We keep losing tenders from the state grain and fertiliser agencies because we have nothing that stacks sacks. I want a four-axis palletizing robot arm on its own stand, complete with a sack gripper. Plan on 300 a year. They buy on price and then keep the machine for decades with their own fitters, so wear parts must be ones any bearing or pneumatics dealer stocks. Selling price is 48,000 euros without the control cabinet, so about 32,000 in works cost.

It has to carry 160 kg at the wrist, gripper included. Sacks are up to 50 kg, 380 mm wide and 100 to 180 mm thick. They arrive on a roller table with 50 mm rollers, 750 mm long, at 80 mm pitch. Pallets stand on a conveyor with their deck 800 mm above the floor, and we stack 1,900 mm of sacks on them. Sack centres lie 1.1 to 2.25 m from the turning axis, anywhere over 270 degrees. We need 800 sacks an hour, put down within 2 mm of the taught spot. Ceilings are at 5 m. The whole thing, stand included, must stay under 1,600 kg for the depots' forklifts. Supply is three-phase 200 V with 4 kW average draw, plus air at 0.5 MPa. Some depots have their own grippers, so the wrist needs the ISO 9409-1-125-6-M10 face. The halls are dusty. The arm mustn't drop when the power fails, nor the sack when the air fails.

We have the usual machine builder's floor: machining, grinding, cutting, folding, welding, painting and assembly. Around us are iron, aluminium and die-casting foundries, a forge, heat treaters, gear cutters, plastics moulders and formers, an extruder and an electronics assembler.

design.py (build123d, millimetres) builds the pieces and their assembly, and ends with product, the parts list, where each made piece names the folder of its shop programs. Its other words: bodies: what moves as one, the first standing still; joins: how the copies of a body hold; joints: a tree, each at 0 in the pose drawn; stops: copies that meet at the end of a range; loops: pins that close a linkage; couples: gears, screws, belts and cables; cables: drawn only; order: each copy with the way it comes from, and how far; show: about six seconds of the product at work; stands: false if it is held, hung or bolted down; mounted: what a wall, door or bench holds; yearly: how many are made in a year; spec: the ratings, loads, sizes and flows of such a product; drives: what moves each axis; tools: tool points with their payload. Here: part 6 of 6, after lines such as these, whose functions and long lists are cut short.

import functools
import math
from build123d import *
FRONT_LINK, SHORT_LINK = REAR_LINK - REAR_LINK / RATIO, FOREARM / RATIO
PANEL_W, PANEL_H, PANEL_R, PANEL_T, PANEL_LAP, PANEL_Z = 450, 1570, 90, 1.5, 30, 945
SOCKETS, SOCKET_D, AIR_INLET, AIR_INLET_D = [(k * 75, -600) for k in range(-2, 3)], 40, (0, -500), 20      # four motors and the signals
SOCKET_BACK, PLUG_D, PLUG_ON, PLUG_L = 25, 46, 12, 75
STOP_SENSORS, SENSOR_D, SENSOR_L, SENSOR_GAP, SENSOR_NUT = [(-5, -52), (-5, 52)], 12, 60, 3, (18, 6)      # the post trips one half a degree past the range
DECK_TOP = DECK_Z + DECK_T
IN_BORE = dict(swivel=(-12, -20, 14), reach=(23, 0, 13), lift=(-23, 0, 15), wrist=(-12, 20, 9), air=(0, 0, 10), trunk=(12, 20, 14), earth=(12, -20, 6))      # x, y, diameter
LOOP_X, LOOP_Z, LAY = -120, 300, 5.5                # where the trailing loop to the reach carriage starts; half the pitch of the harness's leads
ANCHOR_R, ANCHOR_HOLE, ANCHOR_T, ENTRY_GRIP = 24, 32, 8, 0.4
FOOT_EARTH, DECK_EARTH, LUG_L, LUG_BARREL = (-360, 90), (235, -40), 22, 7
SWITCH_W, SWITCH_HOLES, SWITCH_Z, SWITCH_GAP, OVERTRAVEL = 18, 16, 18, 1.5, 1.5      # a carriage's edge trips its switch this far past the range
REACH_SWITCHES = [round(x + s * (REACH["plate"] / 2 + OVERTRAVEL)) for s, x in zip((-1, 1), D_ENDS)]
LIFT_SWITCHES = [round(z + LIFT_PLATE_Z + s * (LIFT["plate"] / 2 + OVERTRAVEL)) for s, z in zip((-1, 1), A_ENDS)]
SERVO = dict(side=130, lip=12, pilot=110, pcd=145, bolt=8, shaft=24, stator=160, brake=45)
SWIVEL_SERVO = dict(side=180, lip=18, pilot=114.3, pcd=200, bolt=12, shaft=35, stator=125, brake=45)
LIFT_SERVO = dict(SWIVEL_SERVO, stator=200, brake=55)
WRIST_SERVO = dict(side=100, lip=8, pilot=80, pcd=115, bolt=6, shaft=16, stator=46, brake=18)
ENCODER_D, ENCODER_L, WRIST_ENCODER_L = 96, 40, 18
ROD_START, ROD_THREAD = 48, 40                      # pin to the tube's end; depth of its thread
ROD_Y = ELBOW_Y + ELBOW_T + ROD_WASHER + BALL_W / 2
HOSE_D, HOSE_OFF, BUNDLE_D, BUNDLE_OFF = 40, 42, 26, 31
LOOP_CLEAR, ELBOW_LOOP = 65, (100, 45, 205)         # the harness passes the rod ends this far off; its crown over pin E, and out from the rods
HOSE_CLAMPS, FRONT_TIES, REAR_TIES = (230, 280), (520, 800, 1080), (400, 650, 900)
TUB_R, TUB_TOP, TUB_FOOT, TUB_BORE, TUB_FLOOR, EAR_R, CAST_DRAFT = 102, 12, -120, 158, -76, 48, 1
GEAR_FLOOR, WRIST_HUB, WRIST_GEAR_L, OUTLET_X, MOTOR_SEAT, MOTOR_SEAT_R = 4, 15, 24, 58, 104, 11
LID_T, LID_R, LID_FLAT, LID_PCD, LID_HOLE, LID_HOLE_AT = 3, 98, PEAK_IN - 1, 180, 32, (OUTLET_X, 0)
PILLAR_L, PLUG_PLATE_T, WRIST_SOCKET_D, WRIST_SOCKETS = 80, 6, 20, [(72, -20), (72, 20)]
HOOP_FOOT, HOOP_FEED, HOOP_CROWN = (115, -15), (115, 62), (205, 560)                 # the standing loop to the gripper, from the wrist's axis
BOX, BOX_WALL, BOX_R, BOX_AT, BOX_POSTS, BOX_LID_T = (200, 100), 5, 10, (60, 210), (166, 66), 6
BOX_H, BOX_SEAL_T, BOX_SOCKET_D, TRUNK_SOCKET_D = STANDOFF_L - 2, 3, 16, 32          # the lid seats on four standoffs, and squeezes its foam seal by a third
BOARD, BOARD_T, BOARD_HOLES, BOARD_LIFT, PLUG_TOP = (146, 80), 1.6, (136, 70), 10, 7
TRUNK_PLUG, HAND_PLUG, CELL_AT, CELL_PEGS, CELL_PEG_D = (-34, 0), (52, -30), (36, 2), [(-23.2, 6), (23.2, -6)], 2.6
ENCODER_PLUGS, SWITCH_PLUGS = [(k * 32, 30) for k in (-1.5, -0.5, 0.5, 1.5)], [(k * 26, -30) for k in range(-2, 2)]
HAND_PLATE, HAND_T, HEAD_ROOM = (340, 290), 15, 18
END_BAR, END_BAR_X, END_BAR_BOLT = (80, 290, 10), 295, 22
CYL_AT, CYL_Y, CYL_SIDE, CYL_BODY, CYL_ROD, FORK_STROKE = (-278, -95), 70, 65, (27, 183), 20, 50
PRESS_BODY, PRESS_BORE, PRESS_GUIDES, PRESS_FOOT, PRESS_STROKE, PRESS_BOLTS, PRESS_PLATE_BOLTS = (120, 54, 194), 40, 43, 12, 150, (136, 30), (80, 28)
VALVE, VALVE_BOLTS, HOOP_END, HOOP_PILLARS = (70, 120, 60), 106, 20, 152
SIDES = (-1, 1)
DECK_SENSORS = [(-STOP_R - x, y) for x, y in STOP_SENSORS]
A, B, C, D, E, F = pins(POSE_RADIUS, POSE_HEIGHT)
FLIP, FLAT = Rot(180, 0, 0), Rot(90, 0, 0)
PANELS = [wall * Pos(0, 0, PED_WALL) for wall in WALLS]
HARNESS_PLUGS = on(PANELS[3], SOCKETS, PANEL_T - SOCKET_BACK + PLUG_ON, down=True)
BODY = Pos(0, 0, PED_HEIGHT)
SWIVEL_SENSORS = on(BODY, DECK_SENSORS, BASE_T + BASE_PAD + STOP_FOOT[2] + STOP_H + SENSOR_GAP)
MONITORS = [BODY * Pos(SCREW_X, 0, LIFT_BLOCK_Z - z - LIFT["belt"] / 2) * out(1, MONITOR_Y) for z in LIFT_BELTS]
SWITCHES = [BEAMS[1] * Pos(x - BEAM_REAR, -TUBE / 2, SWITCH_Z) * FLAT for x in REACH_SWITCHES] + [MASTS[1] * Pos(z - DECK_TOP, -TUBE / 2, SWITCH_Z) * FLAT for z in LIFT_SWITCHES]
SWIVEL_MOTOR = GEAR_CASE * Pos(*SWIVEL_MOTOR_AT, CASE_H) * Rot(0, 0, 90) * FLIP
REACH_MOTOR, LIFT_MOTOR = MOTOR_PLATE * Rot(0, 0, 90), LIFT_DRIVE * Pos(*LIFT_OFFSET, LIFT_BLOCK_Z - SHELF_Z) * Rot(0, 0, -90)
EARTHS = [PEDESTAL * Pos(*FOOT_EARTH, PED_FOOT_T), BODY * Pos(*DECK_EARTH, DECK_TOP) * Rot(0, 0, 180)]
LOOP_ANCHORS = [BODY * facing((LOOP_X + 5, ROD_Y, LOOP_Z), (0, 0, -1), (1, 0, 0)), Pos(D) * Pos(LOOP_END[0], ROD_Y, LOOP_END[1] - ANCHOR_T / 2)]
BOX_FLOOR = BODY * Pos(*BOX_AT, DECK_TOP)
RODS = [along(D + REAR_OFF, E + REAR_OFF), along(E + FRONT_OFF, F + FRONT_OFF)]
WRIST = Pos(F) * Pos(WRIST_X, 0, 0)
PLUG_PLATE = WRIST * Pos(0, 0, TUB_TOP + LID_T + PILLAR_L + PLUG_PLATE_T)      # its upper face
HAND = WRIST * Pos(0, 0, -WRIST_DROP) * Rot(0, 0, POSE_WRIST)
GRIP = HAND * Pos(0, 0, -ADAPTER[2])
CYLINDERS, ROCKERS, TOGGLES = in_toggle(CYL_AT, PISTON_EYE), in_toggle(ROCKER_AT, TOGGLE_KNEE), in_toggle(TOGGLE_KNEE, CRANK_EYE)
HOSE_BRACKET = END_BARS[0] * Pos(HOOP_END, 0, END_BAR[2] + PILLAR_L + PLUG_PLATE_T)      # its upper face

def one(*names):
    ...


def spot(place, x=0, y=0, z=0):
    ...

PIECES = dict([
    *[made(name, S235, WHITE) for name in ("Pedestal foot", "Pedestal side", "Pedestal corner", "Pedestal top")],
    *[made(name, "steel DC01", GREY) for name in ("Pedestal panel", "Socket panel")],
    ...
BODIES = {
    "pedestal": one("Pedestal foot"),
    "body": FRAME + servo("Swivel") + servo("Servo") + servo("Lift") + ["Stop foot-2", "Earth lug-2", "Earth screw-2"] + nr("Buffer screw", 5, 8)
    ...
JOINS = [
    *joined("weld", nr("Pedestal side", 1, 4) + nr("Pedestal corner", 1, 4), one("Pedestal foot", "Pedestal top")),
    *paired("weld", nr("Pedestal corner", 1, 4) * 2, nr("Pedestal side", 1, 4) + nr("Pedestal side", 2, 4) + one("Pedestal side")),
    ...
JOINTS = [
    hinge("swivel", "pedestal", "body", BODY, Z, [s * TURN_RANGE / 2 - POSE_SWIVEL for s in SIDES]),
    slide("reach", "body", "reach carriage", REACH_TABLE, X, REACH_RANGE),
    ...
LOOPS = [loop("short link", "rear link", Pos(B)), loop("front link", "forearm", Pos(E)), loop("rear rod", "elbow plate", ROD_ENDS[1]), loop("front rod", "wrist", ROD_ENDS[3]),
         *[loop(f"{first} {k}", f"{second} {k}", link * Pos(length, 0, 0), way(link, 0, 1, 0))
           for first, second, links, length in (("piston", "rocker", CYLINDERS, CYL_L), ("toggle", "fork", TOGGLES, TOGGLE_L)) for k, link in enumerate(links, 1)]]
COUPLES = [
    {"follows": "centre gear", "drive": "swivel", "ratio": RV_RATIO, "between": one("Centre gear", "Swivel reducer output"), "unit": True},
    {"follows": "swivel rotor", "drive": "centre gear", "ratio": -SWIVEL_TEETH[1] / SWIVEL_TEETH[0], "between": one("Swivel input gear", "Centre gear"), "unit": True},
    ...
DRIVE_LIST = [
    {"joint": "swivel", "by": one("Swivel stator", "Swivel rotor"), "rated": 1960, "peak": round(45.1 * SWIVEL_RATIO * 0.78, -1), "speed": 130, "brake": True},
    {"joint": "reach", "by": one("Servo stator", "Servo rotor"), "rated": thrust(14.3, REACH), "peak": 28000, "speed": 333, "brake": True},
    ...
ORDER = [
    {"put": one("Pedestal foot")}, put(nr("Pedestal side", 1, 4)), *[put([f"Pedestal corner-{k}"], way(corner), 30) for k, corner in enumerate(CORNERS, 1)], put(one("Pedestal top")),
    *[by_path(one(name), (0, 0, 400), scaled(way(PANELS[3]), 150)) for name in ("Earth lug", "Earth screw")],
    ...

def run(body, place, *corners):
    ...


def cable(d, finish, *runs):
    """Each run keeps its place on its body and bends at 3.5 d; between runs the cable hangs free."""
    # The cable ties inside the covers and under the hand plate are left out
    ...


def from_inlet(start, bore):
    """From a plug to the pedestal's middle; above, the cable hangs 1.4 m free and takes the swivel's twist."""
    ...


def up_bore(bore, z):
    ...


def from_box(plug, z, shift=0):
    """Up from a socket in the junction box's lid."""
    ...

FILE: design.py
def along_arm(up, left):
    """A lead's place in the harness: past pin D, along the rear rod, over the elbow and down the front rod."""
    return [run("reach carriage", LOOP_ANCHORS[1], (-up, left, -6), (-up, left, ANCHOR_T + 6)),
            run("rear rod", RODS[0], (10, left, LOOP_CLEAR + up), (ROD_START, left, LOOP_CLEAR + up)),
            run("rear rod", RODS[0], (REAR_TIES[0] - 20, left, BUNDLE_OFF + up), (REAR_TIES[-1] + 20, left, BUNDLE_OFF + up)),
            *over_elbow(up, left),
            run("front rod", RODS[1], (FRONT_TIES[0] - 20, left, BUNDLE_OFF + up), (FRONT_TIES[-1] + 30, left, BUNDLE_OFF + up))]


def over_elbow(up=0, left=0):
    """The slack loop from rod to rod; it bows out past the rod ends and their screws."""
    side = left + ELBOW_LOOP[1]
    return [run("rear rod", RODS[0], (FRONT_LINK - HOSE_CLAMPS[0] - 10, left, HOSE_OFF + up), (FRONT_LINK - HOSE_CLAMPS[0] + 20, left, HOSE_OFF + up)),
            run("rear rod", RODS[0], (FRONT_LINK - ROD_START - 10, side, LOOP_CLEAR + up), (FRONT_LINK - ROD_START, side, LOOP_CLEAR + up)),
            run("elbow plate", Pos(E), (ELBOW_LOOP[0], ROD_Y + side, ELBOW_LOOP[2] + up), (ELBOW_LOOP[0] + 10, ROD_Y + side, ELBOW_LOOP[2] + up)),
            run("front rod", RODS[1], (ROD_START, side, LOOP_CLEAR + up), (ROD_START + 10, side, LOOP_CLEAR + up)),
            run("front rod", RODS[1], (HOSE_CLAMPS[0] - 10, left, HOSE_OFF + up), (HOSE_CLAMPS[1] + 80, left, HOSE_OFF + up))]


def over_hoop(off=0):
    """The standing loop that lets the gripper turn, in a wire-wound sleeve that is held at both ends."""
    # The sleeve stands by its own stiffness; its crown is drawn where it lies with the gripper straight ahead
    return [run("wrist", PLUG_PLATE, (HOOP_FOOT[0] + off, HOOP_FOOT[1], -ANCHOR_T), (HOOP_FOOT[0] + off, HOOP_FOOT[1], 30)),
            run("wrist", WRIST, (HOOP_CROWN[0] - 5, HOOP_FOOT[1], HOOP_CROWN[1] - off), (HOOP_CROWN[0] + 5, HOOP_FOOT[1], HOOP_CROWN[1] - off)),
            run("hand", HOSE_BRACKET, (-off, 0, 30), (-off, 0, VALVE[2] - PILLAR_L - PLUG_PLATE_T if off else -ANCHOR_T))]


def to_hand(off):
    """Down through the plug plate's bush, and up into the standing loop."""
    x, y = HOOP_FEED[0] + off, HOOP_FEED[1] + LAY
    return [run("wrist", PLUG_PLATE, (x, y, 40), (x, y, -50), (x, HOOP_FOOT[1], -50), (x, HOOP_FOOT[1], -ANCHOR_T - 2)), *over_hoop(off)]


def to_wrist(k):
    return run("wrist", PLUG_PLATE, (*WRIST_SOCKETS[k], 60), (*WRIST_SOCKETS[k], 14))


def pigtail(d, finish, k, z):
    """From a socket of the plug plate through the lid's grommet to the wrist motor."""
    top, y = TUB_TOP + LID_T + PILLAR_L - 2, 6 * SIDES[k]
    return cable(d, finish, run("wrist", WRIST, (*WRIST_SOCKETS[k], top), (*WRIST_SOCKETS[k], top - 12), (OUTLET_X, y, TUB_TOP + 20), (OUTLET_X, y, TUB_FLOOR + z)))


def from_valves(y, z):
    x = END_BAR_X - VALVE[0] / 2
    return (x, y, 7), (x - 22, y, 7), (x - 22, y, z)


def to_fork(d, finish, k, y, x):
    """From the valve block, under the hand plate, to the top of cylinder k."""
    port = (GRIP.inverse() * CYLINDERS[k - 1] * Pos(x, 0, 0)).position
    lane = [*from_valves(y, -35), (port.X + 50, y, -35)] if port.X < HAND_PLATE[0] / 2 else from_valves(y, -15)
    return cable(d, finish, run("hand", GRIP, *lane), run(f"barrel {k}", CYLINDERS[k - 1], (x, 0, CYL_SIDE / 2 + 4), (x, 0, CYL_SIDE / 2)))


def to_press(d, finish, y, z):
    return cable(d, finish, run("hand", GRIP, *from_valves(y, -45), (140, y, -45), (90, y, z), (PRESS_BODY[0] / 2, y, z)))


def socket_of(motor, servo, encoder=False):
    """Where a motor's power or signal plug sits, on the body."""
    at = (0, -ENCODER_D / 2 - 22, -servo["stator"] - servo["brake"] - ENCODER_L / 2) if encoder else (0, -servo["side"] / 2 - 25, 25 - servo["stator"])
    return (BODY.inverse() * motor * Pos(at)).position


def to_switch(k, s, end, *corners):
    """One arm of the twin lead from socket k: back along the deck's left side, round the corners, and straight into its switch."""
    z, y = 288 + 6 * k, BOX_AT[1] + SWITCH_PLUGS[k][1] + 2.5 * s
    start, last = (BODY.inverse() * end * Pos(0, 0, 25)).position, (BODY.inverse() * end).position
    return cable(4, SIGNAL, run("body", BODY, *from_box(SWITCH_PLUGS[k], z, 2.5 * s), (corners[0][0], y, z), *corners, start, last))


def to_earth(k, height):
    """Down from that height into the barrel of an earth lug."""
    return [(EARTHS[k] * Pos(x, 0, z)).position for x, z in ((LUG_L + 28, height), (LUG_L + 28, LUG_BARREL / 2 + 0.2), (LUG_L, LUG_BARREL / 2 + 0.2))]


POWER, SIGNAL, AIR, HOSE, EARTH = "#6a6d72 plastic", "black rubber", "#2f7fd0 plastic", "#4b4f55 plastic", "#7fb52a plastic"
MOTORS = ((SWIVEL_MOTOR, SWIVEL_SERVO), (REACH_MOTOR, SERVO), (LIFT_MOTOR, LIFT_SERVO))
SWIVEL_PLUG, REACH_PLUG, LIFT_PLUG = (socket_of(*motor) for motor in MOTORS)
SWIVEL_CODER, REACH_CODER, LIFT_CODER = (socket_of(*motor, True) for motor in MOTORS)
INLETS = dict(zip(("swivel", "reach", "lift", "wrist", "trunk"), [plug * Pos(0, 0, PLUG_L) for plug in HARNESS_PLUGS]), air=PANELS[3] * Pos(*AIR_INLET, PANEL_T - SOCKET_BACK) * FLIP)
FROM = {name: from_inlet(inlet, IN_BORE[name]) for name, inlet in INLETS.items()}
EARTH_PINS = [INLETS["lift"] * Pos(0, s * 11) for s in (1, -1)]
SWITCH_ENDS = [switch * Pos(0, -SWITCH_HOLES - 8, 3) * FLAT for switch in SWITCHES]
SENSOR_ENDS = [sensor * Pos(0, 0, SENSOR_L) for sensor in SWIVEL_SENSORS + MONITORS]
CABLES = [
    cable(14, POWER, FROM["swivel"], run("body", BODY, *up_bore(IN_BORE["swivel"], 420), (SWIVEL_PLUG.X - 55, SWIVEL_PLUG.Y, 420), SWIVEL_PLUG + (-55, 0, 0), SWIVEL_PLUG)),
    cable(13, POWER, FROM["reach"], run("body", BODY, *up_bore(IN_BORE["reach"], 265), (100, REACH_PLUG.Y + 48, 280), REACH_PLUG + (0, 48, 0), REACH_PLUG)),
    cable(15, POWER, FROM["lift"], run("body", BODY, *up_bore(IN_BORE["lift"], 272), (-170, -100, 272), (-170, LIFT_PLUG.Y - 54, 272), (-260, LIFT_PLUG.Y - 54, LIFT_PLUG.Z),
                                       LIFT_PLUG + (0, -54, 0), LIFT_PLUG)),
    cable(9, POWER, FROM["wrist"], run("body", BODY, *up_bore(IN_BORE["wrist"], LOOP_Z - LAY), (-40, ROD_Y - LAY, LOOP_Z - LAY), (LOOP_X, ROD_Y - LAY, LOOP_Z - LAY)), *along_arm(LAY, -LAY), to_wrist(0)),
    pigtail(9, POWER, 0, WRIST_SERVO["lip"] + 30), pigtail(7, SIGNAL, 1, WRIST_SERVO["stator"] + WRIST_SERVO["brake"] + 10),
    cable(14, SIGNAL, FROM["trunk"], run("body", BODY, *up_bore(IN_BORE["trunk"], 400), *from_box(TRUNK_PLUG, 400)[::-1])),
    cable(7, SIGNAL, run("body", BODY, *from_box(ENCODER_PLUGS[0], 472), (-140, -150, 472), (-240, -290, 472), (LIFT_CODER.X, -290, 472), (LIFT_CODER.X, -290, LIFT_CODER.Z), LIFT_CODER)),
    cable(7, SIGNAL, run("body", BODY, *from_box(ENCODER_PLUGS[1], 455), (SWIVEL_CODER.X - 35, SWIVEL_CODER.Y, 455), SWIVEL_CODER + (-35, 0, 0), SWIVEL_CODER)),
    cable(7, SIGNAL, run("body", BODY, *from_box(ENCODER_PLUGS[2], 380), (REACH_CODER.X, REACH_CODER.Y + 35, 380), REACH_CODER + (0, 35, 0), REACH_CODER)),
    cable(7, SIGNAL, run("body", BODY, *from_box(ENCODER_PLUGS[3], 335), (60, ROD_Y + LAY, 335), (10, ROD_Y + LAY, LOOP_Z - LAY), (LOOP_X, ROD_Y + LAY, LOOP_Z - LAY)), *along_arm(LAY, LAY), to_wrist(1)),
    cable(7, SIGNAL, run("body", BODY, *from_box(HAND_PLUG, 350), (60, ROD_Y + LAY, 350), (5, ROD_Y + LAY, LOOP_Z + LAY), (LOOP_X, ROD_Y + LAY, LOOP_Z + LAY)), *along_arm(-LAY, LAY), *to_hand(-LAY)),
    cable(10, HOSE, FROM["air"], run("body", BODY, *up_bore(IN_BORE["air"], LOOP_Z + 20), (-10, ROD_Y - LAY, LOOP_Z + LAY), (LOOP_X, ROD_Y - LAY, LOOP_Z + LAY)), *along_arm(-LAY, -LAY), *to_hand(LAY)),
    *[cable(d, SIGNAL, run("body", BOX_FLOOR, (*plug, BOX_H), (*plug, BOARD_LIFT + BOARD_T + PLUG_TOP)))
      for d, plugs in ((10, [TRUNK_PLUG]), (5, ENCODER_PLUGS + SWITCH_PLUGS + [HAND_PLUG])) for plug in plugs],
    cable(HOSE_D, HOSE, *over_elbow()),             # the corrugated conduit round the four leads
    cable(BUNDLE_D, HOSE, *over_hoop()),
    *[to_switch(0, s, SENSOR_ENDS[n], (x, 180 + 2.5 * s, 240), (*DECK_SENSORS[n], 240)) for n, s, x in ((0, -1, -205), (1, 1, -215))],
    *[to_switch(1, s, SENSOR_ENDS[n], (x, 180 + 2.5 * s, 232), (x - 30, 150 + 2.5 * s, 232), (-360, 150 + 2.5 * s, 232), (-400, 163, z)) for n, s, x, z in ((2, -1, -228, 212), (3, 1, -234, 190))],
    to_switch(2, -1, SWITCH_ENDS[2], (-250, 177, LIFT_SWITCHES[0] - 20)), to_switch(2, 1, SWITCH_ENDS[3], (-262, 177, 340), (-289, 177, 400)),
    to_switch(3, -1, SWITCH_ENDS[0], (REACH_SWITCHES[0], 177, 400)), to_switch(3, 1, SWITCH_ENDS[1], (-70, 182.5, 440), (180, 177, 440), (200, 177, 497)),
    cable(6, EARTH, run("pedestal", Pos(), EARTH_PINS[0].position, (EARTH_PINS[0] * Pos(0, 0, 25)).position, *to_earth(0, 200))),
    cable(6, EARTH, from_inlet(EARTH_PINS[1], IN_BORE["earth"]), run("body", Pos(), *[BODY.position + point for point in up_bore(IN_BORE["earth"], DECK_TOP + 80)], *to_earth(1, 80))),
    *[to_fork(d, finish, k, s * (36 + s * shift), x) for k, s in ((1, 1), (2, -1))
      for d, finish, shift, x in ((6, AIR, -5, CYL_BODY[0] + 20), (3, SIGNAL, 0, 115), (6, AIR, 5, CYL_BODY[1] - 15))],
    to_press(6, AIR, 7, -50), to_press(6, AIR, -7, -185), to_press(3, SIGNAL, 0, -110),
]

product = {
    "name": "Four-axis pantograph palletizing robot, 160 kg",
    "yearly": 300,
    "pieces": PIECES, "bodies": BODIES, "joins": JOINS, "joints": JOINTS, "loops": LOOPS, "couples": COUPLES, "drives": DRIVE_LIST,
    "tools": [{"on": "Tool flange-1", "at": spot(HAND), "payload_kg": 117}],
    "stops": [{"joint": f"grip {k}", "at": at, "between": [f"Fork piston-{k}", f"Fork cylinder-{k}"]} for k in (1, 2) for at in (0, round(FORK_STROKE, 2))]
    + [{"joint": "press", "at": at, "between": one("Press piston", "Press cylinder")} for at in (0, PRESS_STROKE)],
    # The controller's cabinet is left out. It holds the breaker, and 2 A fuses for the 24 V and 5 V rails; its stop button, the fence's gate,
    # the overtravel switches and the belt sensors drop the drives' contactor and the brake supply. The fence guards the linkage and the belts.
    # A safety controller in it watches each carriage's speed, and drops both while the brakes can still stop the carriage before its end.
    # Earth: 6 mm2 from the lift's plug to the pedestal's foot and to the deck; the wrist is earthed through its motor.
    # The robot's harness ends in five plugs on the sockets' inner side, so that it lifts off its pedestal with them.
    # Power sockets: one of 75 A for each motor, each keyed differently, with U, V, W, earth and a brake pair:
    #   swivel 24 A, 56 A peak, 4 x 4 mm2; reach 17 A, held to 34 A, 4 x 2.5 mm2; lift 33 A, held to 42 A, 4 x 6 mm2;
    #   wrist 4.4 A, held to 12 A, 4 x 1 mm2, through a second socket on the plug plate.
    #   Brakes: 24 V from four relay outputs, 0.4 to 0.8 A each, 2 x 0.75 mm2; they close without power.
    # Signal socket: one trunk to the junction box with 5 V 0.8 A for the encoders, 24 V 0.5 A for switches and valves, four RS-485 pairs, eleven inputs and three outputs.
    #   From the box: one lead to each absolute encoder (5 V, data with the thermal protector's state, 3.6 V back-up from the board's cell),
    #   a twin lead to each pair of swivel sensors, belt sensors, lift switches and reach switches (inputs 1 to 8),
    #   and one to the valve block (outputs 1 to 3, 24 V 1 W each; the cylinders' reed switches on inputs 9 to 11).
    #   Each socket of the lid has a pigtail to the board's plug beneath it; its slack for lifting the lid is left out
    # Air inlet: 0.5 MPa through a 10 mm tube to the valve block, and two 6 mm tubes to each cylinder. At rest the valves keep the forks shut and
    #   the press down, and the check valve keeps their air; the toggles need none. The tubes are listed as cables, not as flows
    "cables": CABLES,
    "order": ORDER,
    "show": [
        {"move": {"reach": -60, "lift": 110, "wrist": 12}, "seconds": 0.8},
        {"move": {"grip 1": FORK_STROKE, "grip 2": FORK_STROKE, "press": 80}, "seconds": 0.4},
        {"move": {"reach": -100, "lift": -200, "swivel": -35}, "seconds": 1.4},
        {"move": {"reach": 60, "lift": -120, "swivel": -100, "wrist": -78}, "seconds": 1.4},
        {"move": {"lift": 20}, "seconds": 0.7},
        {"move": {"grip 1": 0, "grip 2": 0, "press": 0}, "seconds": 0.4},
        {"move": {"lift": -80}, "seconds": 0.5},
        {"move": {"reach": 0, "lift": 0, "swivel": 0, "wrist": 0}, "seconds": 1.4}],
    "stands": False, "mounted": one("Pedestal foot"),
    "spec": {"grams": 750000 + 570000 + 43000,
             "volts": 200, "watts": 4000},
}
